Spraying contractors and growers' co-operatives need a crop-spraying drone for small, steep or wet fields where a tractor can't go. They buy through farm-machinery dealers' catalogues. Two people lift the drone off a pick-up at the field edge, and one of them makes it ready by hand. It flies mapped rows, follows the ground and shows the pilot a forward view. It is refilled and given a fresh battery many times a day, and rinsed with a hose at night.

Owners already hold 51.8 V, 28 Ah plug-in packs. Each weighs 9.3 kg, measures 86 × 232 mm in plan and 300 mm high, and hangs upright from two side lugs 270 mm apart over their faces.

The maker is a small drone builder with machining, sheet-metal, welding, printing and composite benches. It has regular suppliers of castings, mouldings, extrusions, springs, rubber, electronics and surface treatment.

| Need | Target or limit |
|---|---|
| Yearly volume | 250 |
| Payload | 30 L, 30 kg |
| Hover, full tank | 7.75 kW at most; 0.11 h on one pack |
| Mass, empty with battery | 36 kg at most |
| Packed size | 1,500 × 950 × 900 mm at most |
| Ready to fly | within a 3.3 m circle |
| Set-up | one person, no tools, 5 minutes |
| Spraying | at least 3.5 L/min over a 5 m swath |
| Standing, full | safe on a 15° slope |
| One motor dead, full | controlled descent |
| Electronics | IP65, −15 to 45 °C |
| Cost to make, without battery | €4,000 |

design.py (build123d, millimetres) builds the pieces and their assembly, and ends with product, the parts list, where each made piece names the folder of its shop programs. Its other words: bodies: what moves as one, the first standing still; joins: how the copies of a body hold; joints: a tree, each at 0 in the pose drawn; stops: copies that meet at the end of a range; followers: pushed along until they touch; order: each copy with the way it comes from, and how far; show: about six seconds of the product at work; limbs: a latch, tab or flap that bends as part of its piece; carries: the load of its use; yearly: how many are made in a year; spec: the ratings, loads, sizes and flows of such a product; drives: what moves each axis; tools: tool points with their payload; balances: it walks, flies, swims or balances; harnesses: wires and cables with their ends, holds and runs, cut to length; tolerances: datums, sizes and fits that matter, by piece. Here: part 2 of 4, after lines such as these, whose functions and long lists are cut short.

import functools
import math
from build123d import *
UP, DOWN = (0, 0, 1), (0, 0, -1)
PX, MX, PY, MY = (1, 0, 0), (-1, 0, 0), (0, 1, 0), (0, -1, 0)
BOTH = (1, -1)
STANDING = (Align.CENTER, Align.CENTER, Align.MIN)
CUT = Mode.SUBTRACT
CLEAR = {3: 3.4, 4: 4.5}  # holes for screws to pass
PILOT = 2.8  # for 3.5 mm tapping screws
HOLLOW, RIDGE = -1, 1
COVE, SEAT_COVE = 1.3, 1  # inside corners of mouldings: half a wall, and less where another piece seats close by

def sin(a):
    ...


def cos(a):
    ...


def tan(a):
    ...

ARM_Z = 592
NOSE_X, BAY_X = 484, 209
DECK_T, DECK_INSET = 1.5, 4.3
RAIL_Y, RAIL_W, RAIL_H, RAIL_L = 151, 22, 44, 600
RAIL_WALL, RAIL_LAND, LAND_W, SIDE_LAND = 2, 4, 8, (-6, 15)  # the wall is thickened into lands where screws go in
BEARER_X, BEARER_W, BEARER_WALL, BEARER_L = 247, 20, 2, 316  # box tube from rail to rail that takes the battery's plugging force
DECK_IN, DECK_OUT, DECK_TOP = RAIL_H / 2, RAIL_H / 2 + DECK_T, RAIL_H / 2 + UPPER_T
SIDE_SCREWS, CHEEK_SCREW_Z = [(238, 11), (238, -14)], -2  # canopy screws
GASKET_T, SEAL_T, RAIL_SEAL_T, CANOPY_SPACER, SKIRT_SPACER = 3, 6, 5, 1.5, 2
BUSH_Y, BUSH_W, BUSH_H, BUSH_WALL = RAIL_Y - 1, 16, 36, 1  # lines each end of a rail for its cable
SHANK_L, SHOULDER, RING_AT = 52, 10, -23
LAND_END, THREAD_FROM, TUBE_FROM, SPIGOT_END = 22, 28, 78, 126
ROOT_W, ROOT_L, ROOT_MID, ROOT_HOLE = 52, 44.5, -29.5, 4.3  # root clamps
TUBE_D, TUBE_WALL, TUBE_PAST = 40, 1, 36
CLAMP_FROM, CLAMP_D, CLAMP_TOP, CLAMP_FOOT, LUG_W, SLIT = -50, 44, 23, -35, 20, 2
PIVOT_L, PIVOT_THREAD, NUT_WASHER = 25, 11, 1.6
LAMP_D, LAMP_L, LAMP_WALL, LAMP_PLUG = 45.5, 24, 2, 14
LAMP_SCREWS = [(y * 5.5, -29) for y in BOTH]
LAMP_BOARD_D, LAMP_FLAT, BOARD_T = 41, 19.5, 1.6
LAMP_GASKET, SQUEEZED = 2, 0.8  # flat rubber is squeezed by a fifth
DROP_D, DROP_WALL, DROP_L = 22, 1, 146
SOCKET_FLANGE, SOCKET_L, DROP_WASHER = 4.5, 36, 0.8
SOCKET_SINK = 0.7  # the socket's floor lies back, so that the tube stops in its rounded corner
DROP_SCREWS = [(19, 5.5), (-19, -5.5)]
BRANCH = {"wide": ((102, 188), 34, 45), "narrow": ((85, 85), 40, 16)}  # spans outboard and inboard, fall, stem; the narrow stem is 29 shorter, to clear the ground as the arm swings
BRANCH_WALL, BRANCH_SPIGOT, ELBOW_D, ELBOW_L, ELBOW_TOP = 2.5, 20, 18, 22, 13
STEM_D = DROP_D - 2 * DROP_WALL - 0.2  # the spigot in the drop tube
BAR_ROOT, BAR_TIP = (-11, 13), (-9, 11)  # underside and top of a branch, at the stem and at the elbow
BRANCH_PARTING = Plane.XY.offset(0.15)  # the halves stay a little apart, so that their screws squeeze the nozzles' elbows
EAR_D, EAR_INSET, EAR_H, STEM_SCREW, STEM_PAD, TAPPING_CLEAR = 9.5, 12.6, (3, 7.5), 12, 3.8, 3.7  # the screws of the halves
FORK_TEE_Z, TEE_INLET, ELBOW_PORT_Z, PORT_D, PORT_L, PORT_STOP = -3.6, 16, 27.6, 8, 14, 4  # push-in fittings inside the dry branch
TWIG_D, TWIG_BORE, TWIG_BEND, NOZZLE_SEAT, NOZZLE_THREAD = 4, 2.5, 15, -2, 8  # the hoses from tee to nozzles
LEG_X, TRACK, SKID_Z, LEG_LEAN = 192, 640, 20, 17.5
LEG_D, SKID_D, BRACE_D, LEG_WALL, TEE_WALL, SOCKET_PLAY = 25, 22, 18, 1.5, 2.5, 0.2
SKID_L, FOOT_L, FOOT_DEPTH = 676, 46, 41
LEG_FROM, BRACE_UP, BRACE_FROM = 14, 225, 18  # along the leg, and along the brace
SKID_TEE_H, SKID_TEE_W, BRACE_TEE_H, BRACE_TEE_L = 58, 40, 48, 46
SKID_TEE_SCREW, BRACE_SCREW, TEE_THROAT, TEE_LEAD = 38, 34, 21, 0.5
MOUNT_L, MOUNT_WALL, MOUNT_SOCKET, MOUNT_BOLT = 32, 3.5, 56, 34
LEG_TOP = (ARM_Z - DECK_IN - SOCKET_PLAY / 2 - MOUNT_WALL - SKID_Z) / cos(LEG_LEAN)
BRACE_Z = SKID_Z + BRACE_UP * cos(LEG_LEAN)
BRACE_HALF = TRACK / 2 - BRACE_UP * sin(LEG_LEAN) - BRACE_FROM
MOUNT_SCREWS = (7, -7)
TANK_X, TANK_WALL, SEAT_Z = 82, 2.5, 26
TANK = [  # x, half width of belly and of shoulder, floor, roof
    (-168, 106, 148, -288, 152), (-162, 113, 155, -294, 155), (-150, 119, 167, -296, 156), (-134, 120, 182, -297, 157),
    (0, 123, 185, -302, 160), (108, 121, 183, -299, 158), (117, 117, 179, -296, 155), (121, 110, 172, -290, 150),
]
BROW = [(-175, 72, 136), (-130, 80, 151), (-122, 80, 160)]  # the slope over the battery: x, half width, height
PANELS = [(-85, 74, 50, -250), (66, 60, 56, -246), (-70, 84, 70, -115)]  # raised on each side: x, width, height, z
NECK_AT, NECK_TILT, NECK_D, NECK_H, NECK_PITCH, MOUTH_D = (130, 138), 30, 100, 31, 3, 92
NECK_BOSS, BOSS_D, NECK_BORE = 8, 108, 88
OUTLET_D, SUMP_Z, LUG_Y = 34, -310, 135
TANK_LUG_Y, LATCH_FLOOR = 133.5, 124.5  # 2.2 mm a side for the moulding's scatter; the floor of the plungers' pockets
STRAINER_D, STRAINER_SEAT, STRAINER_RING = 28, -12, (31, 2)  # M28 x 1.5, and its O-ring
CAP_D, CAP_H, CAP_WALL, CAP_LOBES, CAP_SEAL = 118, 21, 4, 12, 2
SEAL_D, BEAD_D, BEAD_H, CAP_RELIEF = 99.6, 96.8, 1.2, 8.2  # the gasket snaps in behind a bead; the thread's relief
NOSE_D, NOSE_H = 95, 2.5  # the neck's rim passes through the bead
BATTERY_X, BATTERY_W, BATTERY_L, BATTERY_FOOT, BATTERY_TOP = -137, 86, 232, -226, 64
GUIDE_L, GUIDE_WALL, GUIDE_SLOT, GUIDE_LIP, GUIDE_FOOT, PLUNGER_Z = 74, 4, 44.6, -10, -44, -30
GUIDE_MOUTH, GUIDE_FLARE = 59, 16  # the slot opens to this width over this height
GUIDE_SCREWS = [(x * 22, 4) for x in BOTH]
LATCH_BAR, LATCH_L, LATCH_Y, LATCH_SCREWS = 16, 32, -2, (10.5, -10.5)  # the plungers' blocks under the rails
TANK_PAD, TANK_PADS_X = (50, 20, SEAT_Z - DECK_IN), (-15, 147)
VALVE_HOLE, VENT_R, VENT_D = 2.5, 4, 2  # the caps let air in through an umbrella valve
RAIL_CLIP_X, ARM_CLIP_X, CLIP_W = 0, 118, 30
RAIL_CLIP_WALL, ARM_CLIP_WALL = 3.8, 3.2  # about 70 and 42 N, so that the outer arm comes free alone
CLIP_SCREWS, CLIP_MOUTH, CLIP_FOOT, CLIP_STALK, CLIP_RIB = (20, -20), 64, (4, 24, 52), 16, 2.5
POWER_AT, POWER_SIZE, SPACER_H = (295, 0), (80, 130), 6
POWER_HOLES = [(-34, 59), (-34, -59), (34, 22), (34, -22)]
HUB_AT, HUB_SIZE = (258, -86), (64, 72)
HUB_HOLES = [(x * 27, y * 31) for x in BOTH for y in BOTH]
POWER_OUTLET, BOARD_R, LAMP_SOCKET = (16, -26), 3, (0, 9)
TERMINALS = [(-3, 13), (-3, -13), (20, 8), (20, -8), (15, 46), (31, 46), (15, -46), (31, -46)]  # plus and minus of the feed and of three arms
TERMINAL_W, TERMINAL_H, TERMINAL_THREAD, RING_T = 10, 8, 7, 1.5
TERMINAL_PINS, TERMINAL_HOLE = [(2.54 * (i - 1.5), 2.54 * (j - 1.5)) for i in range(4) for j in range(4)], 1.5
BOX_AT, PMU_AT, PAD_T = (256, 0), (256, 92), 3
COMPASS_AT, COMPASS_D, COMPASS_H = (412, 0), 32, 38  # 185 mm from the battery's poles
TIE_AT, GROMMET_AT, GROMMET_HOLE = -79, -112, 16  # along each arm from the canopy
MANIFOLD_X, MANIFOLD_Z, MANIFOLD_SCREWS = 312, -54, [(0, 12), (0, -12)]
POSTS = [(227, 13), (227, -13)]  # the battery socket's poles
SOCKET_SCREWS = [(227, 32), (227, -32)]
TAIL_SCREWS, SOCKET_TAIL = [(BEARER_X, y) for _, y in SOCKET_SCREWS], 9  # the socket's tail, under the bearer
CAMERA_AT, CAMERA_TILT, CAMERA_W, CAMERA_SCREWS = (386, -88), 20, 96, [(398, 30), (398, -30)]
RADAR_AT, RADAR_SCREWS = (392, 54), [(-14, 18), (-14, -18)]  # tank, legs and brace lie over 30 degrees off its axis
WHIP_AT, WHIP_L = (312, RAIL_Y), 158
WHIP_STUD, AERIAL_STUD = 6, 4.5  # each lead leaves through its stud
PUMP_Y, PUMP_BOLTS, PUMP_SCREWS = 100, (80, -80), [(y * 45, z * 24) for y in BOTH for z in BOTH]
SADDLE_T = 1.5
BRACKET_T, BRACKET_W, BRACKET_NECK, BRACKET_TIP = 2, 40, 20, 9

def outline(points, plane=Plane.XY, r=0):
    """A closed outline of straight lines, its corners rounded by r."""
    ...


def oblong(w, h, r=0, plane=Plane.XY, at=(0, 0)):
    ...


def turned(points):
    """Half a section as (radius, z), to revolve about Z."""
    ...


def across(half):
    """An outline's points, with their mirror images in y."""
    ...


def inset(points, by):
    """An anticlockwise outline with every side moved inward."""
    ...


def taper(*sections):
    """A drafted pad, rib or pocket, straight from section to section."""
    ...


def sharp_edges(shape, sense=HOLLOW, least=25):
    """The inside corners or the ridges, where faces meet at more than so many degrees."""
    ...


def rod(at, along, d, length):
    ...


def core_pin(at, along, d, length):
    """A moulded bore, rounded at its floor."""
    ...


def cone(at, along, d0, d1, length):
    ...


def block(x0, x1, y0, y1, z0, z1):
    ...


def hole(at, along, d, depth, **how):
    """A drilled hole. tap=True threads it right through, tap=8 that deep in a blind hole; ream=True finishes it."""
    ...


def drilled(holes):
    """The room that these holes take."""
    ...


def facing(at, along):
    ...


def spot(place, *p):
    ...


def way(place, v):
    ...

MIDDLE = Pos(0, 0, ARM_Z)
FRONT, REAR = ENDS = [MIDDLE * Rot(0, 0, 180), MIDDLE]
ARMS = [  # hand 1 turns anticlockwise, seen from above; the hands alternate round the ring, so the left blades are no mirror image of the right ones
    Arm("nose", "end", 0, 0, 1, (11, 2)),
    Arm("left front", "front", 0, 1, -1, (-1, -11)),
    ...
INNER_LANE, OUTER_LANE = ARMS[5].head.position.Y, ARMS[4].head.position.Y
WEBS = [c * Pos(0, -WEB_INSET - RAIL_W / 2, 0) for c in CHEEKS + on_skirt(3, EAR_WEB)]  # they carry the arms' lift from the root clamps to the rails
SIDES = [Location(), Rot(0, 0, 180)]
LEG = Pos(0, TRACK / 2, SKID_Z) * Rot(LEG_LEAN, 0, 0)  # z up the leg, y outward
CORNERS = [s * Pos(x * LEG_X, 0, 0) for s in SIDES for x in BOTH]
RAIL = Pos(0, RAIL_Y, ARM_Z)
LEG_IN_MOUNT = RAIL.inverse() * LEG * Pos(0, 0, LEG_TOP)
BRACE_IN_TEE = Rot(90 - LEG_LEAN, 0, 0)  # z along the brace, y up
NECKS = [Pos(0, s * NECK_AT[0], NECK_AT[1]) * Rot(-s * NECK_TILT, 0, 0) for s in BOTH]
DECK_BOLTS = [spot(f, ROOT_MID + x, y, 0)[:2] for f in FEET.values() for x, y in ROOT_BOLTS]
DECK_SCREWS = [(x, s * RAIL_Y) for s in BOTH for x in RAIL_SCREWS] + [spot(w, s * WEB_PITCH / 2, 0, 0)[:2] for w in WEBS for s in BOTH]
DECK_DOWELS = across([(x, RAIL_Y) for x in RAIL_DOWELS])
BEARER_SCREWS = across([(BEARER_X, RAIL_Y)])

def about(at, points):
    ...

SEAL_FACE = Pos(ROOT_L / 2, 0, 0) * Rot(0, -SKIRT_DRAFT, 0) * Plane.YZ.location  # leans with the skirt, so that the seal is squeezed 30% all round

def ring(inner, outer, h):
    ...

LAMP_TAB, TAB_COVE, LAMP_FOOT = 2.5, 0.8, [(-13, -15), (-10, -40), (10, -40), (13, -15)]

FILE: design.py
def make_lamp_cap():
    """z along the arm, y up."""
    r, seat = LAMP_D / 2, LAMP_BOARD_D / 2 + 0.3
    with BuildPart() as p:
        loft([outline(inset(LAMP_FOOT, by), Plane.XY.offset(z), 4) for by, z in ((0, 0), (0.5, 14))], ruled=True)
        loft([outline(inset(LAMP_FOOT, by), Plane.XY.offset(z), 2) for by, z in ((2.3, LAMP_TAB), (2, 14))], ruled=True, mode=CUT)
        revolve(turned([(0, 0), (r, 0), (r - 0.8, 15), (r - 6, LAMP_L), (0, LAMP_L)]), Axis.Z)
        fillet(sharp_edges(p.part), TAB_COVE)
        rib = taper(oblong(3, 2.4, at=(r - 0.5, 0)), oblong(3, 1.8, 0, Plane.XY.offset(15), (r - 1.4, 0)))
        with PolarLocations(0, 6, -22.5, 270):
            add(rib)
        revolve(turned([(0, 0), (seat + 0.1, 0), (seat, BOARD_T + 0.1), (seat - 1.2, BOARD_T + 0.1), (seat - 1.5, 15), (r - 7.3, LAMP_L - LAMP_WALL), (LAMP_PLUG / 2, LAMP_L - LAMP_WALL), (LAMP_PLUG / 2, LAMP_L), (0, LAMP_L)]), Axis.Z, mode=CUT)
        fillet(sharp_edges(p.part).sort_by(Axis.Z)[-1], COVE)
        add(block(-7.5, 7.5, -seat - 0.2, -LAMP_FLAT - 0.15, 0, BOARD_T + 0.3))  # keys the board
        add([rod((x, y, 0), UP, CLEAR[3], LAMP_TAB) for x, y in LAMP_SCREWS], mode=CUT)
    return p.part


def make_lamp_gasket():
    """Adhesive on both faces"""
    with BuildPart() as p:
        with BuildSketch():
            Circle(LAMP_D / 2)
            add(oblong(LUG_W, 20, 1, at=(0, CLAMP_FOOT + 10)))
            Circle(TUBE_D / 2 - 2 * TUBE_WALL, mode=CUT)
            with Locations(*LAMP_SCREWS):
                Circle(CLEAR[3] / 2, mode=CUT)
        extrude(amount=LAMP_GASKET)
    return p.part


def make_lamp_plug():
    with BuildPart() as p:
        revolve(turned([(0, -4), (6.5, -4), (7.5, -LAMP_WALL), (LAMP_PLUG / 2, -LAMP_WALL), (LAMP_PLUG / 2, 0), (11, 0), (10, 1.5), (4, 1.5), (3, 0.5), (0, 0.5)]), Axis.Z)
    return p.part


def make_lamp_board():
    with BuildPart() as p:
        Cylinder(LAMP_BOARD_D / 2, BOARD_T, align=STANDING)
        split(bisect_by=Plane((0, -LAMP_FLAT, 0), z_dir=PY))
    return p.part


# ---------------------------------------------------------------- nozzle drops

# A drop stays dry: the arm's hose runs unbroken to a tee in the branch. It is pushed in and leak-tested on the bench, then threaded up through the arm.
DROP_HOLES = [hole((0, s * DROP_D / 2, STEM_SCREW), (0, -s, 0), TAPPING_CLEAR, 4) for s in BOTH]


def make_drop_socket():
    r = DROP_D / 2 + 0.05
    with BuildPart() as p:
        loft([oblong(48 - by, 30 - by, 4, Plane.XY.offset(z)) for by, z in ((0, 0), (0.4, -SOCKET_FLANGE))], ruled=True)
        revolve(turned([(0, -SOCKET_FLANGE), (0, -SOCKET_L), (r + 2, -SOCKET_L), (r + 2.7, -SOCKET_FLANGE)]), Axis.Z)
        add(cone((0, 0, SOCKET_SINK - SOCKET_FLANGE), DOWN, 2 * r, 2 * r + 0.6, SOCKET_L + SOCKET_SINK - SOCKET_FLANGE), mode=CUT)
        fillet(sharp_edges(p.part), SEAT_COVE)
        add(cone((0, 0, 0), DOWN, 8, 8.4, SOCKET_FLANGE), mode=CUT)  # way for the hose
        with Locations(*DROP_SCREWS):
            Hole(CLEAR[4] / 2)
    return p.part


def make_drop_tube():
    with BuildPart() as p:
        add(ring(DROP_D - 2 * DROP_WALL, DROP_D, DROP_L))
        add(drilled(DROP_HOLES), mode=CUT)
    return p.part


def branch_ears(size, hand=1):
    """The tops of a half's two ears: a screw passes the first, and the other half's screw bites in the second."""
    spans, fall, _ = BRANCH[size]
    return [(s * (span - EAR_INSET), BAR_ROOT[0] + (BAR_TIP[0] - fall - BAR_ROOT[0]) * (span - EAR_INSET) / (span + 3) - 3.9, h) for s, span, h in zip(BOTH, spans[::hand], EAR_H)]


def branch_body(size, hand=1, wall=0, past=0):
    """Half a Y over its parting at z = 0, the stem along y. With a wall: the passage in it, which runs past its three mouths."""
    spans, fall, stem = BRANCH[size]
    right, left = spans[::hand]
    low, high = (y - fall for y in BAR_TIP)
    bar = [(0, BAR_ROOT[0]), (right + 3, low), (right + 3, high), (0, BAR_ROOT[1]), (-left - 3, high), (-left - 3, low)]
    with BuildPart() as p:
        loft([outline(inset(bar, wall + by), Plane.XY.offset(z)) for by, z in ((0, 0), (0.3, 6 - wall), (2.3 - wall / 3, 8 - wall))], ruled=True)
        if wall:
            fillet(p.edges().group_by(Axis.Z)[-1], COVE)
            add(core_pin((0, -4, 0), PY, STEM_D - 2 * wall, stem + BRANCH_SPIGOT + 4 + past))
        else:
            add([rod((0, -7, 0), PY, DROP_D, stem + 7), rod((0, stem, 0), PY, STEM_D, BRANCH_SPIGOT)])
        add([(core_pin if wall else rod)((x, ELBOW_TOP - wall - fall, 0), MY, ELBOW_D - 2 * wall, ELBOW_L + ELBOW_TOP - wall + past) for x in (right, -left)])
        if wall:
            add(cone((0, stem + STEM_SCREW, STEM_PAD), UP, 7, 7.4, 6), mode=CUT)
            fillet([e for e in sharp_edges(p.part, RIDGE) if stem < e.center().Y < stem + BRANCH_SPIGOT - 1], SEAT_COVE)
        else:
            ears = branch_ears(size, hand)
            add([cone((x, y, 0), UP, EAR_D, EAR_D - 0.3, h) for x, y, h in ears])
            add([rod((x, y, 0), UP, d, 10) for (x, y, _), d in zip(ears, (TAPPING_CLEAR, PILOT))], mode=CUT)
            add(cone((0, stem + STEM_SCREW, STEM_PAD), UP, PILOT, PILOT + 0.2, 8), mode=CUT)
        split(bisect_by=BRANCH_PARTING)
        if not wall:
            fillet([e for e in sharp_edges(p.part) if abs(e.center().X) < DROP_D and BAR_ROOT[0] + 3 < e.center().Y < BAR_ROOT[1]], COVE)
    return p.part


def branch_half(size, hand=1):
    with BuildPart() as p:
        add(branch_body(size, hand))
        add(branch_body(size, hand, BRANCH_WALL, 1), mode=CUT)
    return p.part


def make_right_branch_half():
    return branch_half("wide")


def make_left_branch_half():
    return branch_half("wide", -1)


def make_narrow_branch_half():
    return branch_half("narrow")


def make_branch_tee():
    with BuildPart() as p:
        revolve(turned([(0, FORK_TEE_Z), (3.5, FORK_TEE_Z), (3.5, 1), (5.5, 2), (5.5, TEE_INLET), (0, TEE_INLET)]), Axis.Z)
        add(rod((-PORT_L, 0, FORK_TEE_Z), PX, PORT_D, 2 * PORT_L))
        add([rod((0, 0, FORK_TEE_Z), UP, 4, 30), rod((-PORT_L, 0, FORK_TEE_Z), PX, 3, 2 * PORT_L)], mode=CUT)
        add([rod((s * PORT_STOP, 0, FORK_TEE_Z), (s, 0, 0), TWIG_D, PORT_L) for s in BOTH], mode=CUT)
    return p.part


def branch_hose(size, k):
    spans, fall, _ = BRANCH[size]
    span, low, knee = spans[k], ELBOW_PORT_Z - ELBOW_L - fall, PORT_L + 4.5
    with BuildPart() as p:
        with BuildLine(Plane.XZ):
            FilletPolyline((PORT_STOP, FORK_TEE_Z), (knee, FORK_TEE_Z), (span - knee, low), (span - PORT_STOP, low), radius=TWIG_BEND)
        with BuildSketch(Plane((PORT_STOP, 0, FORK_TEE_Z), z_dir=PX)):
            Circle(TWIG_D / 2)
            Circle(TWIG_BORE / 2, mode=CUT)
        sweep()
    return p.part


def make_nozzle_elbow():
    """The branch's halves shut it in between its collar and its port"""
    r = ELBOW_D / 2 - BRANCH_WALL
    with BuildPart() as p:
        revolve(turned([(0, NOZZLE_SEAT), (ELBOW_D / 2, NOZZLE_SEAT), (ELBOW_D / 2, 0), (r, 0), (r, 13), (4.5, 15), (4.5, ELBOW_PORT_Z + 4.5), (0, ELBOW_PORT_Z + 4.5)]), Axis.Z)
        add(rod((0, 0, ELBOW_PORT_Z), MX, PORT_D, PORT_L))
        add([rod((0, 0, NOZZLE_SEAT), UP, 10, NOZZLE_THREAD + 2), rod((0, 0, 0), UP, 4, ELBOW_PORT_Z + 2)], mode=CUT)
        add([rod((0, 0, ELBOW_PORT_Z), MX, 3, PORT_L), rod((-PORT_STOP, 0, ELBOW_PORT_Z), MX, TWIG_D, PORT_L)], mode=CUT)
    return p.part


def make_nozzle_body():
    """With its diaphragm anti-drip valve at +x."""
    with BuildPart() as p:
        revolve(turned([(0, NOZZLE_SEAT + NOZZLE_THREAD), (5, NOZZLE_SEAT + NOZZLE_THREAD), (5, NOZZLE_SEAT), (10, NOZZLE_SEAT), (10, -6), (6.5, -6), (6.5, -12), (9, -14), (9, -50), (0, -50)]), Axis.Z)
        add([rod((0, 0, -26), PX, 16, 14), rod((12, 0, -26), PX, 26, 16), rod((28, 0, -26), PX, 18, 8)])
        add([rod((14, 13 * cos(a), 13 * sin(a) - 26), PX, 4, 13) for a in range(30, 390, 60)])
        Hole(2.5)
        add(rod((0, 0, -50), UP, 12, 15), mode=CUT)
    return p.part


def make_tip_strainer():
    """The cage; the 0.15 mm mesh over its windows is not drawn"""
    with BuildPart() as p:
        revolve(turned([(3.5, -50), (6, -50), (6, -49), (4.5, -49), (4.5, -37), (0, -37), (0, -38), (3.5, -38)]), Axis.Z)
        add([block(-6, 6, -1.5, 1.5, -48, -39), block(-1.5, 1.5, -6, 6, -48, -39)], mode=CUT)
    return p.part


def make_nozzle_cap():
    with BuildPart() as p:
        revolve(turned([(9, -41), (13, -41), (13, -54), (9, -62), (5, -62), (5, -53), (7.5, -53), (7.5, -50), (9, -50)]), Axis.Z)
        for s in BOTH:
            extrude(outline([(s * 11, -43), (s * 17, -46), (s * 17, -61), (s * 9, -59)], Plane.XZ), 1.5, both=True)
    return p.part


def make_spray_tip():
    with BuildPart() as p:
        revolve(turned([(2.5, -50), (7.5, -50), (7.5, -53), (5, -53), (5, -63), (3, -65), (0.5, -65), (0.5, -63), (2.5, -61)]), Axis.Z)
    return p.part


# ---------------------------------------------------------------- landing gear

SKID_BORE = SKID_D + SOCKET_PLAY
TEE_GAP, TEE_DRAFT = 0.2, 1  # the halves of a brace's tee stand apart, so that they seat on the tubes
LEG_HUB, SKID_HUB, BRACE_HUB = (d + 2 * TEE_WALL for d in (LEG_D, SKID_D, BRACE_D))
MOUNT_HUB, MOUNT_Y, MOUNT_Z = 31, (RAIL_W + SOCKET_PLAY) / 2 + MOUNT_WALL, (RAIL_H + SOCKET_PLAY) / 2 + MOUNT_WALL
RIB_FOOT = 2  # the ribs' feet keep the leg clear of the socket's rounded corner
SOCKET_DRAFT = 0.55
LEG_END = LEG_TOP - RIB_FOOT / cos(LEG_LEAN)
MOUNT_HOLES = [hole((x, MOUNT_Y, 0), MY, CLEAR[4], 5) for x in MOUNT_SCREWS] + [hole(spot(LEG_IN_MOUNT, MOUNT_HUB / 2, 0, -MOUNT_BOLT), MX, 4.2, 33)]


def mount_bore():
    """Drafted from its rounded floor; eight parallel ribs hold the leg over its whole depth, and it seats on their feet."""
    top, length = LEG_IN_MOUNT * Pos(0, 0, 6) * Rot(180, 0, 22.5), MOUNT_SOCKET + 7
    with BuildPart() as p:
        add(top * cone((0, 0, 0), UP, LEG_D + 0.2, LEG_D + 0.2 + 2 * length * tan(SOCKET_DRAFT), length))
        split(bisect_by=Plane.XY.offset(-MOUNT_Z), keep=Keep.BOTTOM)
        fillet(p.faces().sort_by(Axis.Z)[-1].edges(), COVE)
        with BuildSketch(Plane(top)), PolarLocations(LEG_D / 2, 8):
            Rectangle(4, 4)
        extrude(amount=length, taper=SOCKET_DRAFT, mode=CUT)
        add((top * rod((0, 0, 0), UP, LEG_D + 0.05, length)).split(Plane.XY.offset(-MOUNT_Z - RIB_FOOT), Keep.BOTTOM))
    return p.part


def mount_body():
    """A sleeve on the rail, ribbed outside, with a hub for the leg under it."""
    with BuildPart() as p:
        add(rod(spot(LEG_IN_MOUNT, 0, 0, 10), way(LEG_IN_MOUNT, DOWN), MOUNT_HUB, MOUNT_SOCKET + 10))
        for s in BOTH:
            split(bisect_by=Plane((0, 0, 3 - MOUNT_Z), z_dir=(s * sin(1), 0, cos(1))), keep=Keep.BOTTOM)
        stations = ((-MOUNT_L, 0.4), (0, 0), (MOUNT_L, 0.4))
        loft([oblong(2 * (MOUNT_Y - by), 2 * (MOUNT_Z - by), 2, Plane.YZ.offset(x)) for x, by in stations], ruled=True)
        for x in (-14, 0, 14):
            loft([oblong(w, h, 0, Plane.XZ.offset(-y), (x, 0)) for w, h, y in ((3.2, 46, MOUNT_Y - 0.5), (2.6, 40, MOUNT_Y + 7))])
        fillet([e for e in sharp_edges(p.part) if e.length > 10], COVE)
        loft([oblong(RAIL_W + SOCKET_PLAY + 2 * by, RAIL_H + SOCKET_PLAY + 2 * by, 0.8, Plane.YZ.offset(x)) for x, by in stations], ruled=True, mode=CUT)
        for s in BOTH:
            split(bisect_by=Plane((s * MOUNT_L / 2, 0, 0), z_dir=(-s, 0, 0)))
    return p.part


def make_leg_mount(holes=True):
    with BuildPart() as p:
        add(mount_body())
        add(mount_bore(), mode=CUT)
        if holes:
            add(drilled(MOUNT_HOLES), mode=CUT)
    return p.part


SKID_TEE_SCREWS = [facing((LEG_HUB / 2, 0, SKID_TEE_SCREW), PX), facing((0, 0, -SKID_HUB / 2), DOWN)]
BRACE_TEE_SCREWS = [frame * facing((s * d / 2, 0, z), (s, 0, 0)) for s in BOTH for frame, d, z in ((Location(), LEG_HUB, 0), (BRACE_IN_TEE, BRACE_HUB, BRACE_SCREW))]


def under(screws):
    return [hole(spot(s, 0, 0, 0), way(s, DOWN), TAPPING_CLEAR, 4) for s in screws]


def tee_core(length):
    """The leg's socket as moulded, before it is reamed to a push fit."""
    return cone((0, 0, LEG_FROM), UP, LEG_D - 1.2, LEG_D - 1.2 + 2 * length * tan(SOCKET_DRAFT), length)


def make_skid_tee(holes=True):
    with BuildPart() as p:
        add(rod((-SKID_TEE_W / 2, 0, 0), PX, SKID_HUB, SKID_TEE_W))
        revolve(turned([(0, 0), (12, 0), (LEG_HUB / 2, 12), (LEG_HUB / 2, SKID_TEE_H - 1), (LEG_HUB / 2 - 1, SKID_TEE_H), (0, SKID_TEE_H)]), Axis.Z)
        add([rod((-30, 0, 0), PX, SKID_BORE, 60), tee_core(60), rod((0, 0, 0), UP, TEE_THROAT, 20)], mode=CUT)
        if holes:
            revolve(turned([(0, LEG_FROM - 0.3 * LEG_D), (LEG_D / 2, LEG_FROM), (LEG_D / 2, SKID_TEE_H - TEE_LEAD), (LEG_D / 2 + TEE_LEAD, SKID_TEE_H), (0, SKID_TEE_H)]), Axis.Z, mode=CUT)
            add(drilled(under(SKID_TEE_SCREWS)), mode=CUT)
    return p.part


def make_right_tee_half():
    along = way(BRACE_IN_TEE, UP)
    with BuildPart() as p:
        Cylinder(LEG_HUB / 2, BRACE_TEE_H)
        chamfer(p.edges().filter_by(GeomType.CIRCLE), 1)
        add(rod((0, 0, 0), along, BRACE_HUB, BRACE_TEE_L))
        split(bisect_by=Plane(BRACE_IN_TEE * Pos(0, 0, BRACE_TEE_L) * Rot(0, TEE_DRAFT, 0)), keep=Keep.BOTTOM)
        Hole(LEG_D / 2)
        add(rod((0, 0, 0), along, BRACE_D, 60), mode=CUT)
        add([cone(spot(s, 0, 0, -3), way(s, UP), TAPPING_CLEAR, TAPPING_CLEAR + 8 * tan(TEE_DRAFT), 4) for s in BRACE_TEE_SCREWS], mode=CUT)
        split(bisect_by=Plane.YZ.offset(TEE_GAP / 2))
    return p.part


def make_left_tee_half():
    return mirror(make_right_tee_half(), Plane.YZ)


def tube(d, plane, length, holes):
    with BuildPart() as p:
        with BuildSketch(plane):
            Circle(d / 2)
            Circle(d / 2 - LEG_WALL, mode=CUT)
        extrude(amount=length)
        add(drilled(holes), mode=CUT)
    return p.part


LEG_HOLES = [hole((LEG_D / 2, 0, z), MX, PILOT, deep) for z, deep in ((SKID_TEE_SCREW, 4), (BRACE_UP, 27))] + [hole((LEG_D / 2, 0, LEG_TOP - MOUNT_BOLT), MX, 4.2, 27)]
SKID_HOLES = [hole((s * LEG_X, 0, -SKID_D / 2), UP, PILOT, 4) for s in BOTH]
BRACE_HOLES = [hole((BRACE_D / 2, s * (BRACE_HALF + BRACE_FROM - BRACE_SCREW), 0), MX, PILOT, 20) for s in BOTH]
PUMP_BRACE_HOLES = BRACE_HOLES + [hole((BRACE_D / 2, PUMP_Y + y, 0), MX, 4.2, 20) for y in PUMP_BOLTS]


def make_leg():
    with BuildPart() as p:
        add(tube(LEG_D, Plane.XY.offset(LEG_FROM), LEG_TOP, LEG_HOLES))
        split(bisect_by=Plane((0, 0, LEG_END), z_dir=(0, sin(LEG_LEAN), cos(LEG_LEAN))), keep=Keep.BOTTOM)
    return p.part


def make_skid():
    return tube(SKID_D, Plane.YZ.offset(-SKID_L / 2), SKID_L, SKID_HOLES)


def make_front_brace():
    return tube(BRACE_D, Plane.XZ.offset(-BRACE_HALF), 2 * BRACE_HALF, BRACE_HOLES)


def make_rear_brace():
    return tube(BRACE_D, Plane.XZ.offset(-BRACE_HALF), 2 * BRACE_HALF, PUMP_BRACE_HOLES)


def make_skid_foot():
    r = SKID_D / 2 - 0.5  # stretched over the skid
    with BuildPart() as p:
        revolve(turned([(r, 0), (13.5, 0), (14, 8), (SKID_Z - 0.2, FOOT_L - 7), (SKID_Z, FOOT_L - 2), (SKID_Z - 2, FOOT_L), (0, FOOT_L), (0, FOOT_DEPTH), (r, FOOT_DEPTH)]), Axis.Z)
    return p.part


JAW_R, CLIP_DRAFT = TUBE_D / 2 + 0.1, 0.6


def barrel(x, r, flare):
    """Round about z and drafted both ways from z = 0: flare is -1 for an outside, 1 for a bore."""
    end = r + flare * CLIP_W / 2 * tan(CLIP_DRAFT)
    return Pos(x, 0, 0) * revolve(turned([(0, -CLIP_W / 2), (end, -CLIP_W / 2), (r, 0), (end, CLIP_W / 2), (0, CLIP_W / 2)]), Axis.Z, mode=Mode.PRIVATE)


def drafted(w, h, length, at):
    """A wall along z, drafted both ways from z = 0."""
    return taper(*[oblong(w - 2 * abs(z) * tan(CLIP_DRAFT), h - 2 * abs(z) * tan(CLIP_DRAFT), 0, Plane.XY.offset(z), at) for z in (-length / 2, 0, length / 2)])


def clip_jaws(reach, wall):
    """An I-section stalk with a C at x = reach; each jaw springs 1.9 mm as the folded arm snaps in."""
    mouth = [(reach, 0), (reach + 30, -30 * tan(CLIP_MOUTH)), (reach + 30, 30 * tan(CLIP_MOUTH))]
    with BuildPart() as p:
        add([drafted(reach - 2, CLIP_RIB, CLIP_W, (reach / 2, s * (CLIP_STALK - CLIP_RIB) / 2)) for s in BOTH])
        add(block(1, reach - 1, 1 - CLIP_STALK / 2, CLIP_STALK / 2 - 1, -CLIP_RIB / 2, CLIP_RIB / 2))
        add(barrel(reach, JAW_R + wall, -1))
        add(barrel(reach, JAW_R, 1), mode=CUT)
        loft([outline(inset(mouth, -abs(z) * tan(CLIP_DRAFT)), Plane.XY.offset(z)) for z in (-CLIP_W / 2, 0, CLIP_W / 2)], ruled=True, mode=CUT)
    return p.part


CLIP_HOLES = [hole((0, 0, z), PX, CLEAR[4], CLIP_FOOT[0] + 2) for z in CLIP_SCREWS]
RAIL_CLIP_REACH, ARM_CLIP_REACH = INNER_LANE - RAIL_Y - RAIL_W / 2, OUTER_LANE - INNER_LANE


def make_rail_clip(holes=True):
    t, h, length = CLIP_FOOT
    with BuildPart() as p:
        add([clip_jaws(RAIL_CLIP_REACH, RAIL_CLIP_WALL), drafted(t, h, length, (t / 2, 0))])
        fillet(sharp_edges(p.part), COVE)
        if holes:
            add(drilled(CLIP_HOLES), mode=CUT)
    return p.part


def make_arm_clip():
    with BuildPart() as p:
        add([clip_jaws(ARM_CLIP_REACH, ARM_CLIP_WALL), barrel(0, JAW_R + ARM_CLIP_WALL, -1)])
        add(barrel(0, JAW_R, 1), mode=CUT)
        fillet(sharp_edges(p.part), COVE)
    return p.part


# ---------------------------------------------------------------- tank and battery

ROOF_TOP = max(row[-1] for row in TANK)


def tank_section(k, wall):
    x, *sizes = TANK[k]
    slopes = [[(b[i] - a[i]) / (b[0] - a[0]) for i in range(1, 5)] for a, b in zip(TANK, TANK[1:]) if TANK[k] in (a, b)]
    before, after = slopes[0][1], slopes[-1][1]
    shift = wall * (math.hypot(1, after) - math.hypot(1, before)) / (after - before) if len(slopes) > 1 else math.copysign(wall, -x)
    belly, shoulder, floor, roof = (s * min(s * (v + shift * m[i]) - wall * math.hypot(1, m[i]) for m in slopes) for i, (v, s) in enumerate(zip(sizes, (1, 1, -1, 1))))
    by, drop = sizes[3] - roof, ROOF_TOP - sizes[3]
    ny, nz, seat = NECK_AT[0], NECK_AT[1] - drop - by / cos(NECK_TILT), SEAT_Z + by + max(drop - 3, 0)
    half = [(belly, floor), (belly, seat), (shoulder, seat), (shoulder, nz - (shoulder - ny) * tan(NECK_TILT)), (ny - (roof - nz) / tan(NECK_TILT), roof)]
    with BuildSketch(Plane.YZ.offset(x + shift)) as s:
        Polygon(*half, *[(-y, z) for y, z in half[::-1]], align=None)
        for (y, z), r in zip(half, (14 - by, 1 + wall, 7 - by, 7 - by, 12 - by)):
            fillet([v for v in s.vertices() if math.hypot(abs(v.X) - y, v.Y - z) < 0.001], r)
    return s.sketch


@functools.cache
def tank_body(wall=0):
    """The tank as its mould gives it; with a wall, the room inside."""
    with BuildPart() as p:
        loft([tank_section(k, wall) for k in range(len(TANK))], ruled=True)
        bay = inset([(-180, -82), (-160, -58), (-160, 58), (-180, 82)], -wall)  # room for the hand at the battery
        pockets = [extrude(outline(bay, Plane.XY.offset(-320)), 500, dir=UP, mode=Mode.PRIVATE)]
        brow = inset([(-200, BROW[0][2] - 8), *[(x, z) for x, _, z in BROW], (-114, 169)], -wall)[1:]
        pockets.append(taper(*[outline([(w + wall / 2, z), (w + wall / 2 + 25, z + 25), (-w - wall / 2 - 25, z + 25), (-w - wall / 2, z)], Plane.YZ.offset(x)) for (x, z), (_, w, _) in zip(brow, BROW)]))
        pads = [taper(*[oblong(w - wall, h - wall, 0, Plane.XY.offset(z - wall), (14, 0)) for w, h, z in ((54, 184, 155), (38, 178, 163))])]  # band over the roof
        r, edge = 4 + wall, 0.5 + 0.6 * wall
        latch = revolve(turned([(0, 0), (r - edge, 0), (r, edge), (r + 0.1 * wall, 14), (0, 14)]), Axis.Z, mode=Mode.PRIVATE)
        for s in BOTH:
            pads.append(taper(*[oblong(w - wall, h - wall, 0, Plane.XZ.offset(s * (y - wall)), (0, -160)) for w, h, y in ((40, 246, 120), (28, 234, 126))]))  # band down the side
            for x, w, h, z in PANELS:
                pads.append(taper(*[oblong(w - by - wall, h - by - wall, 12 - by / 2, Plane.XZ.offset(s * (y - abs(x) * tan(1.2) - wall)), (x, z)) for by, y in ((0, 121), (12, 124.5))]))
            pads.append(taper(*[oblong(w - 1.8 * wall, w + 18 - 1.8 * wall, w / 2 - 16 - wall, Plane.XZ.offset(s * y), (0, -19)) for w, y in ((57, 118 - wall / 2), (43.5, 125 - wall / 2), (42.5, TANK_LUG_Y - 2.5 - 0.7 * wall), (38.5, TANK_LUG_Y - wall))]))  # lug for the guide
            pockets.append(facing((0, s * (LATCH_FLOOR - wall), PLUNGER_Z), (0, s, 0)) * latch)  # straight walls, so that a pull cannot cam the plunger out
        r, top, flare, edge = BOSS_D / 2 - wall, NECK_BOSS - wall, 1.5 - wall * tan(22.5), 3.5 - wall / 2
        boss = revolve(turned([(0, -20), (r + 4, -20), (r + 4, flare - 4), (r, flare), (r, top - edge), (r - edge, top), (0, top)]), Axis.Z, mode=Mode.PRIVATE)
        pads += [neck * boss for neck in NECKS]
        for z in (-215, -75, 65):  # stiffen the back
            pads.append(taper(*[oblong(170 - by - wall, 120 - by - wall, 16 - by / 2, Plane.YZ.offset(TANK[-1][0] + x - wall), (0, z)) for by, x in ((0, -1), (16, 3))]))
        pads.append(cone((0, 0, SUMP_Z + wall), UP, 50 - wall, 86 - wall, 14))  # sump
        add(pads)
        add(pockets, mode=CUT)
    return p.part


def make_tank():
    with BuildPart() as p:
        add(tank_body())
        add(tank_body(TANK_WALL), mode=CUT)
        add([rod(spot(neck, 0, 0, NECK_BOSS - 4), way(neck, UP), MOUTH_D, 8) for neck in NECKS], mode=CUT)
        add(rod((0, 0, SUMP_Z - 1), UP, OUTLET_D, 6), mode=CUT)
    return p.part


NECK_RIM = [(NOSE_D / 2, NECK_H), (NOSE_D / 2, NECK_H - NOSE_H), (NECK_D / 2 - 1, NECK_H - NOSE_H), (NECK_D / 2, NECK_H - NOSE_H - 1)]


def make_filler_neck():
    """Spin-welded into the tank's mouth."""
    r, spigot, low = NECK_D / 2, MOUTH_D / 2 - 0.1, NECK_BOSS - TANK_WALL
    with BuildPart() as p:
        revolve(turned([(NECK_BORE / 2, low), (spigot, low), (spigot, NECK_BOSS), (r, NECK_BOSS), *NECK_RIM[::-1], (NECK_BORE / 2, NECK_H)]), Axis.Z)
    return p.part


def cap_coring():
    return taper(*[oblong(4 - by, 10 - by, 0, Plane.XY.offset(z), (NECK_D / 2 + 4.4, 0)) for by, z in ((0, CAP_WALL - CAP_H), (0.7, 0))])


def make_tank_cap(stock=0):
    """z = 0 lies on the gasket. stock: what the moulding leaves in the bore for the thread."""
    r, low = NECK_D / 2, CAP_WALL - CAP_H
    bead = [] if stock else [(r, -CAP_SEAL), (BEAD_D / 2, -CAP_SEAL), (BEAD_D / 2, -CAP_SEAL - BEAD_H), (r, -CAP_SEAL - BEAD_H)]
    with BuildPart() as p:
        revolve(turned([(r - 0.87 * stock, low), (r + 2.8, low), (r + 2.3, CAP_WALL - 1), (r + 1.3, CAP_WALL), (27, CAP_WALL), (25, CAP_WALL + 2), (VALVE_HOLE / 2, CAP_WALL + 2), (VALVE_HOLE / 2, 2), (24, 2), (26, 1.3), (NECK_BORE / 2 - 2, 1.3), (NECK_BORE / 2 - 1, 0), (r - stock, 0), *bead]), Axis.Z)
        with PolarLocations(VENT_R, 3):
            Hole(VENT_D / 2)
        corners = [(r + 1, -10), (CAP_D / 2, -6.5), (CAP_D / 2, 6.5), (r + 1, 10)]
        lobe = taper(*[outline(inset(corners, by), Plane.XY.offset(z)) for by, z in ((0, low), (0.6, CAP_WALL - 1))])
        rib = taper(*[oblong(18 - by, 3 - by, 0, Plane.XY.offset(z), (40, 0)) for by, z in ((0, CAP_WALL), (2, CAP_WALL + 0.5))])
        coring = cap_coring()
        with PolarLocations(0, CAP_LOBES):
            add([lobe, rib])
            add(coring, mode=CUT)
    return p.part


def make_cap_valve():
    r = VALVE_HOLE / 2
    with BuildPart() as p:
        revolve(turned([(0, -1.5), (2, -1.5), (6.5, -0.4), (6.5, 0), (r, 0), (r, CAP_WALL), (r + 0.5, CAP_WALL), (0.8, CAP_WALL + 1.5), (0, CAP_WALL + 1.5)]), Axis.Z)
    return p.part


def make_tank_pad():
    with BuildPart() as p:
        extrude(oblong(*TANK_PAD[:2], 2), TANK_PAD[2], dir=UP)
    return p.part


def make_cap_gasket():
    return ring(NECK_BORE - 2, SEAL_D, CAP_SEAL)


OUTLET_END = (-30, 0, -25)


def make_tank_outlet():
    with BuildPart() as p:
        revolve(turned([(STRAINER_D / 2, STRAINER_SEAT), (21, STRAINER_SEAT), (21, -4), (23, -4), (23, 0), (OUTLET_D / 2, 0), (OUTLET_D / 2, TANK_WALL), (STRAINER_D / 2, TANK_WALL)]), Axis.Z)
    return p.part


def make_outlet_strainer():
    """Unscrews from below for cleaning. The 0.18 mm mesh over its windows is not drawn"""
    r, seat, (bore, cord) = STRAINER_D / 2, STRAINER_SEAT, STRAINER_RING
    with BuildPart() as p:
        revolve(turned([(0, -34), (11, -34), (11, seat - 5), (21, seat - 5), (21, seat), (r, seat), (r, 0), (11, 0), (10, 48), (0, 48)]), Axis.Z)
        add(rod(OUTLET_END, PX, 12, 30))
        add([rod((0, 0, -31), UP, 16, 76), rod(OUTLET_END, PX, 8, 30)], mode=CUT)
        add([block(-15, 15, -4, 4, 2, 43), block(-4, 4, -15, 15, 2, 43)], mode=CUT)
        add(Pos(0, 0, seat - SQUEEZED * cord) * ring(bore - 0.6, bore + 2.4 * cord, cord), mode=CUT)
    return p.part


GUIDE_Y = RAIL_W / 2 + GUIDE_WALL
GUIDE_HOLES = [hole((x, GUIDE_Y, z), MY, CLEAR[4], 5) for x, z in GUIDE_SCREWS] + [hole((0, -GUIDE_Y - 1, PLUNGER_Z), PY, 11, 9)]


def guide_ends():
    with BuildPart() as p:
        extrude(outline([(GUIDE_L / 2, GUIDE_FOOT), (GUIDE_L / 2 - 3.5, SEAT_Z), (3.5 - GUIDE_L / 2, SEAT_Z), (-GUIDE_L / 2, GUIDE_FOOT)], Plane.XZ), 30, both=True)
    return p.part


def guide_rib():
    """An L in section, its top sloped into a lead-in."""
    x, top = GUIDE_SLOT / 2, SEAT_Z - 2
    section = [(x, -GUIDE_Y - 10), (GUIDE_MOUTH / 2 + 2, -GUIDE_Y - 10), (GUIDE_MOUTH / 2 + 2, -GUIDE_Y - 6.6), (x + 3.4, -GUIDE_Y - 6.6), (x + 3.4, 2 - GUIDE_Y), (x, 2 - GUIDE_Y)]
    with BuildPart() as p:
        loft([outline(inset(section, by), Plane.XY.offset(z)) for by, z in ((0, GUIDE_FOOT), (0.65, top))], ruled=True)
        extrude(outline([(x, top - GUIDE_FLARE), (GUIDE_MOUTH / 2, top), (x, top)], Plane.XZ), 30, both=True, mode=CUT)
    return p.part

def make_bay_guide(holes=True):
    """A saddle on the rail, y outward; its two ribs guide a lug of the tank or the battery."""
    w = RAIL_W / 2
    saddle = [(w + 0.3, GUIDE_LIP), (GUIDE_Y, GUIDE_LIP), (GUIDE_Y - 0.35, SEAT_Z - 2), (GUIDE_Y - 2.3, SEAT_Z), (2.3 - GUIDE_Y, SEAT_Z), (0.4 - GUIDE_Y, SEAT_Z - 2), (-GUIDE_Y - 0.3, GUIDE_FOOT), (-w - 0.8, GUIDE_FOOT), (-w - 0.15, DECK_IN), (w, DECK_IN)]
    with BuildPart() as p:
        extrude(outline(saddle, Plane.YZ), GUIDE_L / 2, both=True)
        add(guide_ends(), mode=Mode.INTERSECT)
        rib = guide_rib()
        add([rib, rib.mirror(Plane.YZ)])
        fillet(sharp_edges(p.part), SEAT_COVE)
        if holes:
            add(drilled(GUIDE_HOLES), mode=CUT)
    return p.part


PLUNGER_STROKE, PLUNGER_THREAD = 10, 21
LATCH_HOLES = [hole((0, LATCH_BAR / 2, 0), MY, 10, LATCH_BAR + 2, tap=True)] + [hole((x, -LATCH_Y, LATCH_BAR / 2), DOWN, CLEAR[4], LATCH_BAR + 2) for x in LATCH_SCREWS]


def make_latch_block():
    with BuildPart() as p:
        Box(LATCH_L, LATCH_BAR, LATCH_BAR)
        add(drilled(LATCH_HOLES), mode=CUT)
    return p.part


def make_plunger_body():
    with BuildPart() as p:
        with BuildSketch():
            RegularPolygon(6, 6, major_radius=False)
        extrude(amount=6)
        add(rod((0, 0, 0), DOWN, 10, PLUNGER_THREAD))
        Hole(2.55)
        add(rod((0, 0, -12), UP, 7.2, PLUNGER_STROKE + 2), mode=CUT)
    return p.part


def make_plunger_pin():
    tip = -PLUNGER_THREAD - PLUNGER_STROKE
    with BuildPart() as p:
        revolve(turned([(0, tip), (2, tip), (2.5, tip + 0.5), (2.5, -12), (3.5, -12), (3.5, -10), (2.5, -10), (2.5, 6.2), (6, 6.2), (6, 15), (9.5, 18), (9.5, 21), (0, 22)]), Axis.Z)
    return p.part


PLUG_X, PLUG_Z = -194, -8  # where the battery's connector meets its socket


def make_battery():
    w, l = BATTERY_W, BATTERY_L
    with BuildPart() as p:
        extrude(oblong(w - 4, l - 4, 6, Plane.XY.offset(BATTERY_FOOT + 4)), SEAT_Z - BATTERY_FOOT - 4, dir=UP)
        for x in BOTH:
            for y in BOTH:  # corner guards
                extrude(oblong(20, 24, 7, Plane.XY.offset(BATTERY_FOOT), (x * (w / 2 - 10), y * (l / 2 - 12))), -BATTERY_FOOT, dir=UP)
        extrude(oblong(w, l, 7), SEAT_Z + 3, dir=UP)
        loft([oblong(w - by, l - by, 7, Plane.XY.offset(z)) for by, z in ((4, SEAT_Z + 3), (5, BATTERY_TOP - 3), (11, BATTERY_TOP))], ruled=True)
        extrude(oblong(50, 130, 6, Plane.XY.offset(BATTERY_TOP - 22), (10, 0)), 30, dir=UP, mode=CUT)  # well under the handle
        loft([oblong(28 - by, 190 - by, 4, Plane.XY.offset(z), (-2, 0)) for by, z in ((0, BATTERY_TOP - 1), (4, BATTERY_TOP + 8))], ruled=True)
        for s in BOTH:
            extrude(oblong(16, 20, 2, Plane.XY.offset(BATTERY_TOP + 4), (-2, s * 77)), 5, dir=UP, mode=CUT)  # button and charge display
            extrude(oblong(22, 11, 2, Plane.XZ.offset(s * l / 2), (-12, 50)), 9, both=True, mode=CUT)  # service ports
            extrude(oblong(12, 10, 1, Plane.YZ.offset(-w / 2), (s * 68, 54)), 7, both=True, mode=CUT)
        loft([oblong(44 - by, 2 * LUG_Y - by, 0, Plane.XY.offset(z)) for by, z in ((10, GUIDE_FOOT - 2), (0, GUIDE_FOOT + 8), (0, SEAT_Z))], ruled=True)  # lugs with tapered feet
        add(block(-22, 22, -LUG_Y - 9, LUG_Y + 9, SEAT_Z, SEAT_Z + 4))
        add([rod((0, s * LUG_Y, PLUNGER_Z), (0, -s, 0), 6, LUG_Y - LATCH_FLOOR) for s in BOTH], mode=CUT)
        x = PLUG_X - BATTERY_X
        add(block(x - 11, 3 - w / 2, -32, 32, PLUG_Z + 1, 20))  # stands clear of the socket: the lugs carry the weight
        add([block(x - 6.1, x + 6.1, y - 1.55, y + 1.55, PLUG_Z, PLUG_Z + 17) for y in (-20, -10, 10, 20)], mode=CUT)
    return p.part


POST_TOP = 11


def make_battery_socket():
    """Under the front deck: four blades stand up in the bay, two potted poles inside the body"""
    x, tail = -PLUG_X, -DECK_OUT - BEARER_W
    with BuildPart() as p:
        add([block(x - 11, BEARER_X + BEARER_W / 2, -39, 39, tail - SOCKET_TAIL, tail), block(218, BEARER_X - BEARER_W / 2 - 1, -39, 39, tail, -DECK_OUT)])
        add([block(x - 11, x + 11, -32, 32, tail, PLUG_Z), block(x + 11, 218, -32, 32, tail, -30)])
        for y in (-20, -10, 10, 20):
            loft([oblong(w, t, 0, Plane.XY.offset(PLUG_Z + z), (x, y)) for w, t, z in ((12, 3, 0), (12, 3, 13), (9, 0.8, 16))], ruled=True)
        add([rod((*at, -DECK_OUT), UP, GROMMET_HOLE - 0.6, DECK_OUT + POST_TOP) for at in POSTS])
        add([rod((*at, -DECK_OUT), DOWN, 4, 10) for at in SOCKET_SCREWS], mode=CUT)
        add([rod((*at, tail), DOWN, CLEAR[4], SOCKET_TAIL) for at in TAIL_SCREWS], mode=CUT)
    return p.part


# ---------------------------------------------------------------- electrics and plumbing

def board(size, holes):
    with BuildPart() as p:
        extrude(oblong(*size, BOARD_R), BOARD_T, dir=UP)
        with Locations(*holes):
            Hole(1.6)
    return p.part


def make_power_board():
    with BuildPart() as p:
        add(board(POWER_SIZE, POWER_HOLES))
        with Locations(*[pin for terminal in TERMINALS for pin in about(terminal, TERMINAL_PINS)]):
            Hole(TERMINAL_HOLE / 2)
    return p.part


def make_power_terminal():
    with BuildPart() as p:
        extrude(oblong(TERMINAL_W, TERMINAL_W, 0.5), TERMINAL_H, dir=UP)
        with Locations(*[(x, y, -1.5) for x, y in TERMINAL_PINS]):
            Box(1, 1, 3)
        add(rod((0, 0, TERMINAL_H), DOWN, 5, TERMINAL_THREAD), mode=CUT)
    return p.part


def make_terminal_screw():
    with BuildPart() as p:
        add([Pos(0, 0, 1) * socket_screw(5, TERMINAL_THREAD + 1, button=True), rod((0, 0, 0), UP, 10, 1)])
    return p.part


def make_signal_board():
    return board(HUB_SIZE, HUB_HOLES)


BOX, PMU = (54, 72, 20), (46, 32, 14)


def module(size, lid):
    with BuildPart() as p:
        extrude(oblong(*size[:2], 3), size[2], dir=UP)
        chamfer(p.edges().group_by(Axis.Z)[-1], 1)
        extrude(Plane.XY.offset(size[2]) * lid, 0.6, dir=DOWN, mode=CUT)
    return p.part


def make_flight_controller():
    return module(BOX, outline([(18, 0), (6, 6), (9, 0), (6, -6)]))


def make_radio_receiver():
    with BuildSketch() as grille:
        with PolarLocations(10, 8):
            SlotOverall(10, 3)
    return module(BOX, grille.sketch)


def make_power_module():
    return module(PMU, oblong(30, 20, 2))


def make_compass():
    r, head = COMPASS_D / 2, COMPASS_H - 10
    with BuildPart() as p:
        revolve(turned([(0, 0), (14, 0), (14, 2), (5, 4), (5, head), (r, head), (r, COMPASS_H - 2), (r - 2, COMPASS_H), (0, COMPASS_H)]), Axis.Z)
        extrude(outline([(10, 0), (0, 5), (0, -5)], Plane.XY.offset(COMPASS_H)), 0.5, dir=DOWN, mode=CUT)
    return p.part


def make_damping_pad():
    with BuildPart() as p:
        extrude(oblong(BOX[0] - 4, BOX[1] - 4, 3), PAD_T, dir=UP)
    return p.part


def make_satellite_aerial():
    with BuildPart() as p:
        revolve(turned([(0, -AERIAL_STUD), (5, -AERIAL_STUD), (5, 0), (13.5, 0), (13.5, 12), (10.5, 16), (11, 54), (9.5, 56), (0, 56)]), Axis.Z)
    return p.part


def make_whip_aerial():
    with BuildPart() as p:
        revolve(turned([(0, WHIP_STUD), (3, WHIP_STUD), (3, 0), (6.5, 0), (6.5, -40), (4, -50), (3, -110), (2.5, 2 - WHIP_L), (0, -WHIP_L)]), Axis.Z)
    return p.part


def make_camera():
    """Looks along +x, between its two lamps."""
    with BuildPart() as p:
        extrude(oblong(30, 28, 6, Plane.XZ), CAMERA_W / 2, both=True)
        for y, d, out in ((0, 20, 22), (34, 23, 18), (-34, 23, 18)):
            add(rod((0, y, 0), PX, d, out))
            add(cone((out - 2.5, y, 0), PX, d - 10, d - 4, 2.5), mode=CUT)
        add([rod((0, s * CAMERA_W / 2, 0), (0, -s, 0), 4, 8) for s in BOTH], mode=CUT)
    return p.part


BRACKET_DROP = -CAMERA_AT[1] - DECK_OUT


def bracket_notch():
    """Clears the nose hose's grommet."""
    return oblong(40, 28, 6, at=(-16, 0))


def make_camera_bracket():
    """Hangs from z = 0, with the camera's axis at x = 0."""
    w, t = CAMERA_W / 2, BRACKET_T
    with BuildPart() as p:
        extrude(oblong(2 * (w + t), 200, 2 * t, Plane.YZ, (0, -100)), BRACKET_W / 2, both=True)
        extrude(oblong(2 * w, 200, t, Plane.YZ, (0, -100 - t)), BRACKET_W / 2, both=True, mode=CUT)
        side = [(BRACKET_W / 2, 0), (BRACKET_W / 2, -BRACKET_NECK), (BRACKET_TIP, -BRACKET_DROP - BRACKET_TIP)]
        extrude(outline(side + [(-x, z) for x, z in side[::-1]], Plane.XZ), 60, both=True, mode=Mode.INTERSECT)
        add(rod((0, -60, -BRACKET_DROP), PY, CLEAR[4], 120), mode=CUT)
        add([rod((x - CAMERA_AT[0], y, 0), DOWN, CLEAR[4], t) for x, y in CAMERA_SCREWS], mode=CUT)
        extrude(bracket_notch(), t, dir=DOWN, mode=CUT)
    return p.part


def make_radar():
    with BuildPart() as p:
        loft([oblong(60 - by, 66 - by, 8, Plane.XY.offset(z)) for by, z in ((0, 0), (0.5, -22), (10, -28))], ruled=True)
        add([rod((x, y, 0), DOWN, 3, 7) for x, y in RADAR_SCREWS], mode=CUT)
    return p.part


MANIFOLD_R, MAIN_HOSE = 22, (8, 6)  # to each port's mouth; the hose of the inboard and bottom ports


def make_manifold():
    z = MANIFOLD_Z + DECK_OUT
    with BuildPart() as p:
        extrude(oblong(16, 34, 4), 9 - z, dir=DOWN)
        for along in (PX, MX, PY, MY, DOWN):
            add(rod((0, 0, z), along, 14, MANIFOLD_R))
        add([rod((-MANIFOLD_R, 0, z), PX, 5, 2 * MANIFOLD_R), rod((0, -MANIFOLD_R, z), PY, 4, 2 * MANIFOLD_R), rod((0, 0, z + 4), DOWN, MAIN_HOSE[0], MANIFOLD_R + 4)], mode=CUT)
        add([rod((x, y, 0), DOWN, 3, 7) for x, y in MANIFOLD_SCREWS], mode=CUT)
    return p.part


def make_port_plug():
    with BuildPart() as p:
        revolve(turned([(0, 16), (MAIN_HOSE[0] / 2, 16), (MAIN_HOSE[0] / 2, 0), (6, 0), (6, -4), (0, -4)]), Axis.Z)
    return p.part


def make_saddle_washer():
    with BuildPart() as p:
        Cylinder(7, SADDLE_T + 3, align=STANDING)
        add(rod((-10, 0, SADDLE_T + BRACE_D / 2), PX, BRACE_D, 20), mode=CUT)
        Hole(2.15)
    return p.part


def make_pump_plate():
    with BuildPart() as p:
        extrude(oblong(2 * PUMP_BOLTS[0] + 18, 64, 8), BRACKET_T, dir=UP)
        with Locations(*PUMP_SCREWS, *[(y, 0) for y in PUMP_BOLTS]):
            Hole(CLEAR[4] / 2)
    return p.part


PUMP_IN, PUMP_OUT, PUMP_LEAD, METER_L = (-108, 48, 0), (-50, 52, 35), (-22, 50, 35), 58


def make_pump():
    """140 x 95 x 70, its foot at x = 0, the head toward +y"""
    with BuildPart() as p:
        add([block(-10, 0, -55, 55, -31, 31), block(-30, -10, -50, 20, -14, 14), rod((-50, -70, 0), PY, 60, 90)])
        extrude(oblong(90, 70, 12, Plane.XZ.offset(-18), (-50, 0)), 52, dir=PY)
        add(rod(PUMP_IN, PX, 12, 15))
        add([rod(PUMP_IN, PX, 8, 62), rod(PUMP_OUT, DOWN, 12, 40)], mode=CUT)
        add([rod((0, y, z), MX, 4, 8) for y, z in PUMP_SCREWS], mode=CUT)
    return p.part


def make_flowmeter():
    with BuildPart() as p:
        revolve(turned([(3, -10), (6, -10), (6, 0), (10, 0), (10, 8), (17, 10), (17, 38), (8, 42), (8, METER_L), (3, METER_L)]), Axis.Z)
    return p.part


def make_grommet():
    r = GROMMET_HOLE / 2
    with BuildPart() as p:
        revolve(turned([(5.5, -1.5), (r + 2, -1.5), (r + 2, 0), (r, 0), (r, DECK_T), (r + 0.8, DECK_T), (r, DECK_T + 1.5), (5.5, DECK_T + 1.5), (4.5, DECK_T / 2)]), Axis.Z)
    return p.part


def make_tie_mount():
    with BuildPart() as p:
        add([block(-7, 7, -11, 11, 0, 2), block(-4, 4, -5, 5, 2, 15.5)])
        add(block(-2.5, 2.5, -5, 5, 10.5, 13.5), mode=CUT)
    return p.part


# ---------------------------------------------------------------- standard parts

def socket_screw(d, length, button=False):
    """ISO 4762, or ISO 7380 with a button head."""
    r, h = (0.95 * d, 0.55 * d) if button else ({3: 2.75, 4: 3.5}[d], d)
    crown = [(r, 0.15 * h), (0.82 * r, 0.6 * h), (0.45 * r, h)] if button else [(r, 0.9 * h), (0.9 * r, h)]
    with BuildPart() as p:
        revolve(turned([(0, -length), (d / 2, -length), (d / 2, 0), (r, 0), *crown, (0, h)]), Axis.Z)
        with BuildSketch(Plane.XY.offset(h)):
            RegularPolygon(d * (0.35 if button else 0.45), 6)
        extrude(amount=-0.55 * h, mode=CUT)
    return p.part


def make_blade_bolt():
    """ISO 7379. Its shoulder fills both ears and the nut is tightened against it; disc springs set the blade's friction."""
    with BuildPart() as p:
        revolve(turned([(0, -PIVOT_L - PIVOT_THREAD), (3, -PIVOT_L - PIVOT_THREAD), (3, -PIVOT_L), (3.99, -PIVOT_L), (3.99, 0), (6.5, 0), (6.5, 5), (6, 5.5), (0, 5.5)]), Axis.Z)
        with BuildSketch(Plane.XY.offset(5.5)):
            RegularPolygon(2, 6, major_radius=False)
        extrude(amount=-3.3, mode=CUT)
    return p.part


def tapping_screw(length):
    with BuildPart() as p:
        revolve(turned([(0, -length), (0.35, -length), (1.75, 2.8 - length), (1.75, 0), (3.3, 0), (3.3, 1.7), (2.25, 2.9), (0, 2.9)]), Axis.Z)
    return p.part


def nut(d, flats, h, collar=0):
    with BuildPart() as p:
        with BuildSketch():
            RegularPolygon(flats / 2, 6, major_radius=False)
        extrude(amount=h)
        if collar:
            Cylinder(flats / 2 - 0.3, h + collar, align=STANDING)
        Hole(d / 2)
    return p.part


def dowel(d, length):
    with BuildPart() as p:
        Cylinder(d / 2, length, align=STANDING)
        chamfer(p.edges().filter_by(GeomType.CIRCLE), d / 10)
    return p.part


# ---------------------------------------------------------------- places

FLIP = Rot(180, 0, 0)
ALONG_X = Plane.YZ.location  # z along x, y up
TANK_AT = MIDDLE * Pos(TANK_X, 0, 0)
GUIDES = [Pos(x, 0, 0) * s * RAIL for x in (BATTERY_X, TANK_X) for s in SIDES]
LATCHES = [g * Pos(0, LATCH_Y, PLUNGER_Z) for g in GUIDES]
PLUNGERS = [b * facing((0, LATCH_BAR / 2, 0), PY) for b in LATCHES]
RAIL_CLIPS = [Pos(RAIL_CLIP_X, 0, 0) * s * RAIL * Pos(0, RAIL_W / 2, 0) * ALONG_X for s in SIDES]
PUMP = Pos(LEG_X - BRACE_D / 2 - SADDLE_T - BRACKET_T, PUMP_Y, BRACE_Z)
CAMERA = FRONT * Pos(CAMERA_AT[0], 0, CAMERA_AT[1]) * Rot(0, CAMERA_TILT, 0)
POWER_Z, HUB_Z = SPACER_H - DECK_IN, DECK_TOP + SPACER_H
HEADS = [a.head for a in ARMS]
LAMPS = [h * Pos(TUBE_PAST + SQUEEZED * LAMP_GASKET, 0, 0) * ALONG_X for h in HEADS]
RAIL_TIES = [FRONT * Pos(290, -104, 0), REAR * Pos(290, 104, 0), FRONT * Pos(328, 122, 0) * Rot(0, 0, 90), REAR * Pos(328, -122, 0) * Rot(0, 0, 90)]  # where leads leave the rails
HOSE_TIES = [RAIL * Pos(x, RAIL_W / 2, -6) * Rot(-90, 0, 0) for x in (145, -90)]
LEGS = [c * LEG for c in CORNERS]
SIDE_SEATS = [facing((x, s * (RAIL_Y + RAIL_W / 2), z), (0, s, 0)) for x, z in SIDE_SCREWS for s in BOTH]


def on(frames, points, z, flip=False):
    """A copy at each point of each frame, at height z; flipped, it faces down."""
    return [f * Pos(x, y, z) * (FLIP if flip else Location()) for f in frames for x, y in points]


def at(frames, z):
    return on(frames, [(0, 0)], z)


PLACES = {
    "Right rail": [RAIL],
    "Left rail": [Pos(0, -RAIL_Y, ARM_Z)],
    "Front deck": at([FRONT], -DECK_OUT),
    "Rear deck": at([REAR], -DECK_OUT),
    "Upper deck": at(ENDS, DECK_IN),
    "Deck web": [e * w for e in ENDS for w in WEBS],
    "Rail dowel": on(ENDS, DECK_DOWELS, RAIL_LAND - DECK_IN, True) + on(ENDS, DECK_DOWELS, DECK_IN - RAIL_LAND),
    "Rail bush": [p * ALONG_X for p in on(ENDS, across([(RAIL_L / 2, BUSH_Y)]), 0)],
    "Deck screw, thread lock": on([FRONT], [p for p in DECK_SCREWS if p not in BEARER_SCREWS], -DECK_OUT, True) + on([REAR], DECK_SCREWS, -DECK_OUT, True) + on([FRONT], TAIL_SCREWS, -DECK_IN) + on(ENDS, DECK_SCREWS, DECK_TOP),
    "Root clamp": [a.foot * Pos(ROOT_MID, 0, 0) for a in ARMS],
    "Root dowel": [a.foot * Pos(ROOT_MID, 0, -DECK_IN) for a in ARMS],
    "Root bolt": on(ENDS, DECK_BOLTS, DECK_TOP),
    "Root nut": on(ENDS, DECK_BOLTS, -DECK_OUT, True),
    "Root seal": [a.foot * Pos(ROOT_MID, 0, 0) * SEAL_FACE for a in ARMS],
    "Root bung": [a.fork * Pos(0, 0, -a.stub - SHANK_L) for a in ARMS],
    "Eye bung": [a.eye * Pos(0, 0, SPIGOT_END) * FLIP for a in ARMS],
    "Rail seal": [e * Pos(BAY_X - 0.8 + RAIL_SEAL_T / 2, 0, 0) * s * Pos(-RAIL_SEAL_T / 2, RAIL_Y, 0) * ALONG_X for e in ENDS for s in SIDES],
    "Canopy": ENDS,
    "Canopy gasket": at(ENDS, -DECK_OUT - GASKET_T),
    "Canopy spacer": [e * s for e in ENDS for s in [w * facing((0, RAIL_W / 2, CHEEK_SCREW_Z), PY) for w in WEBS[:2]] + SIDE_SEATS[:2]],
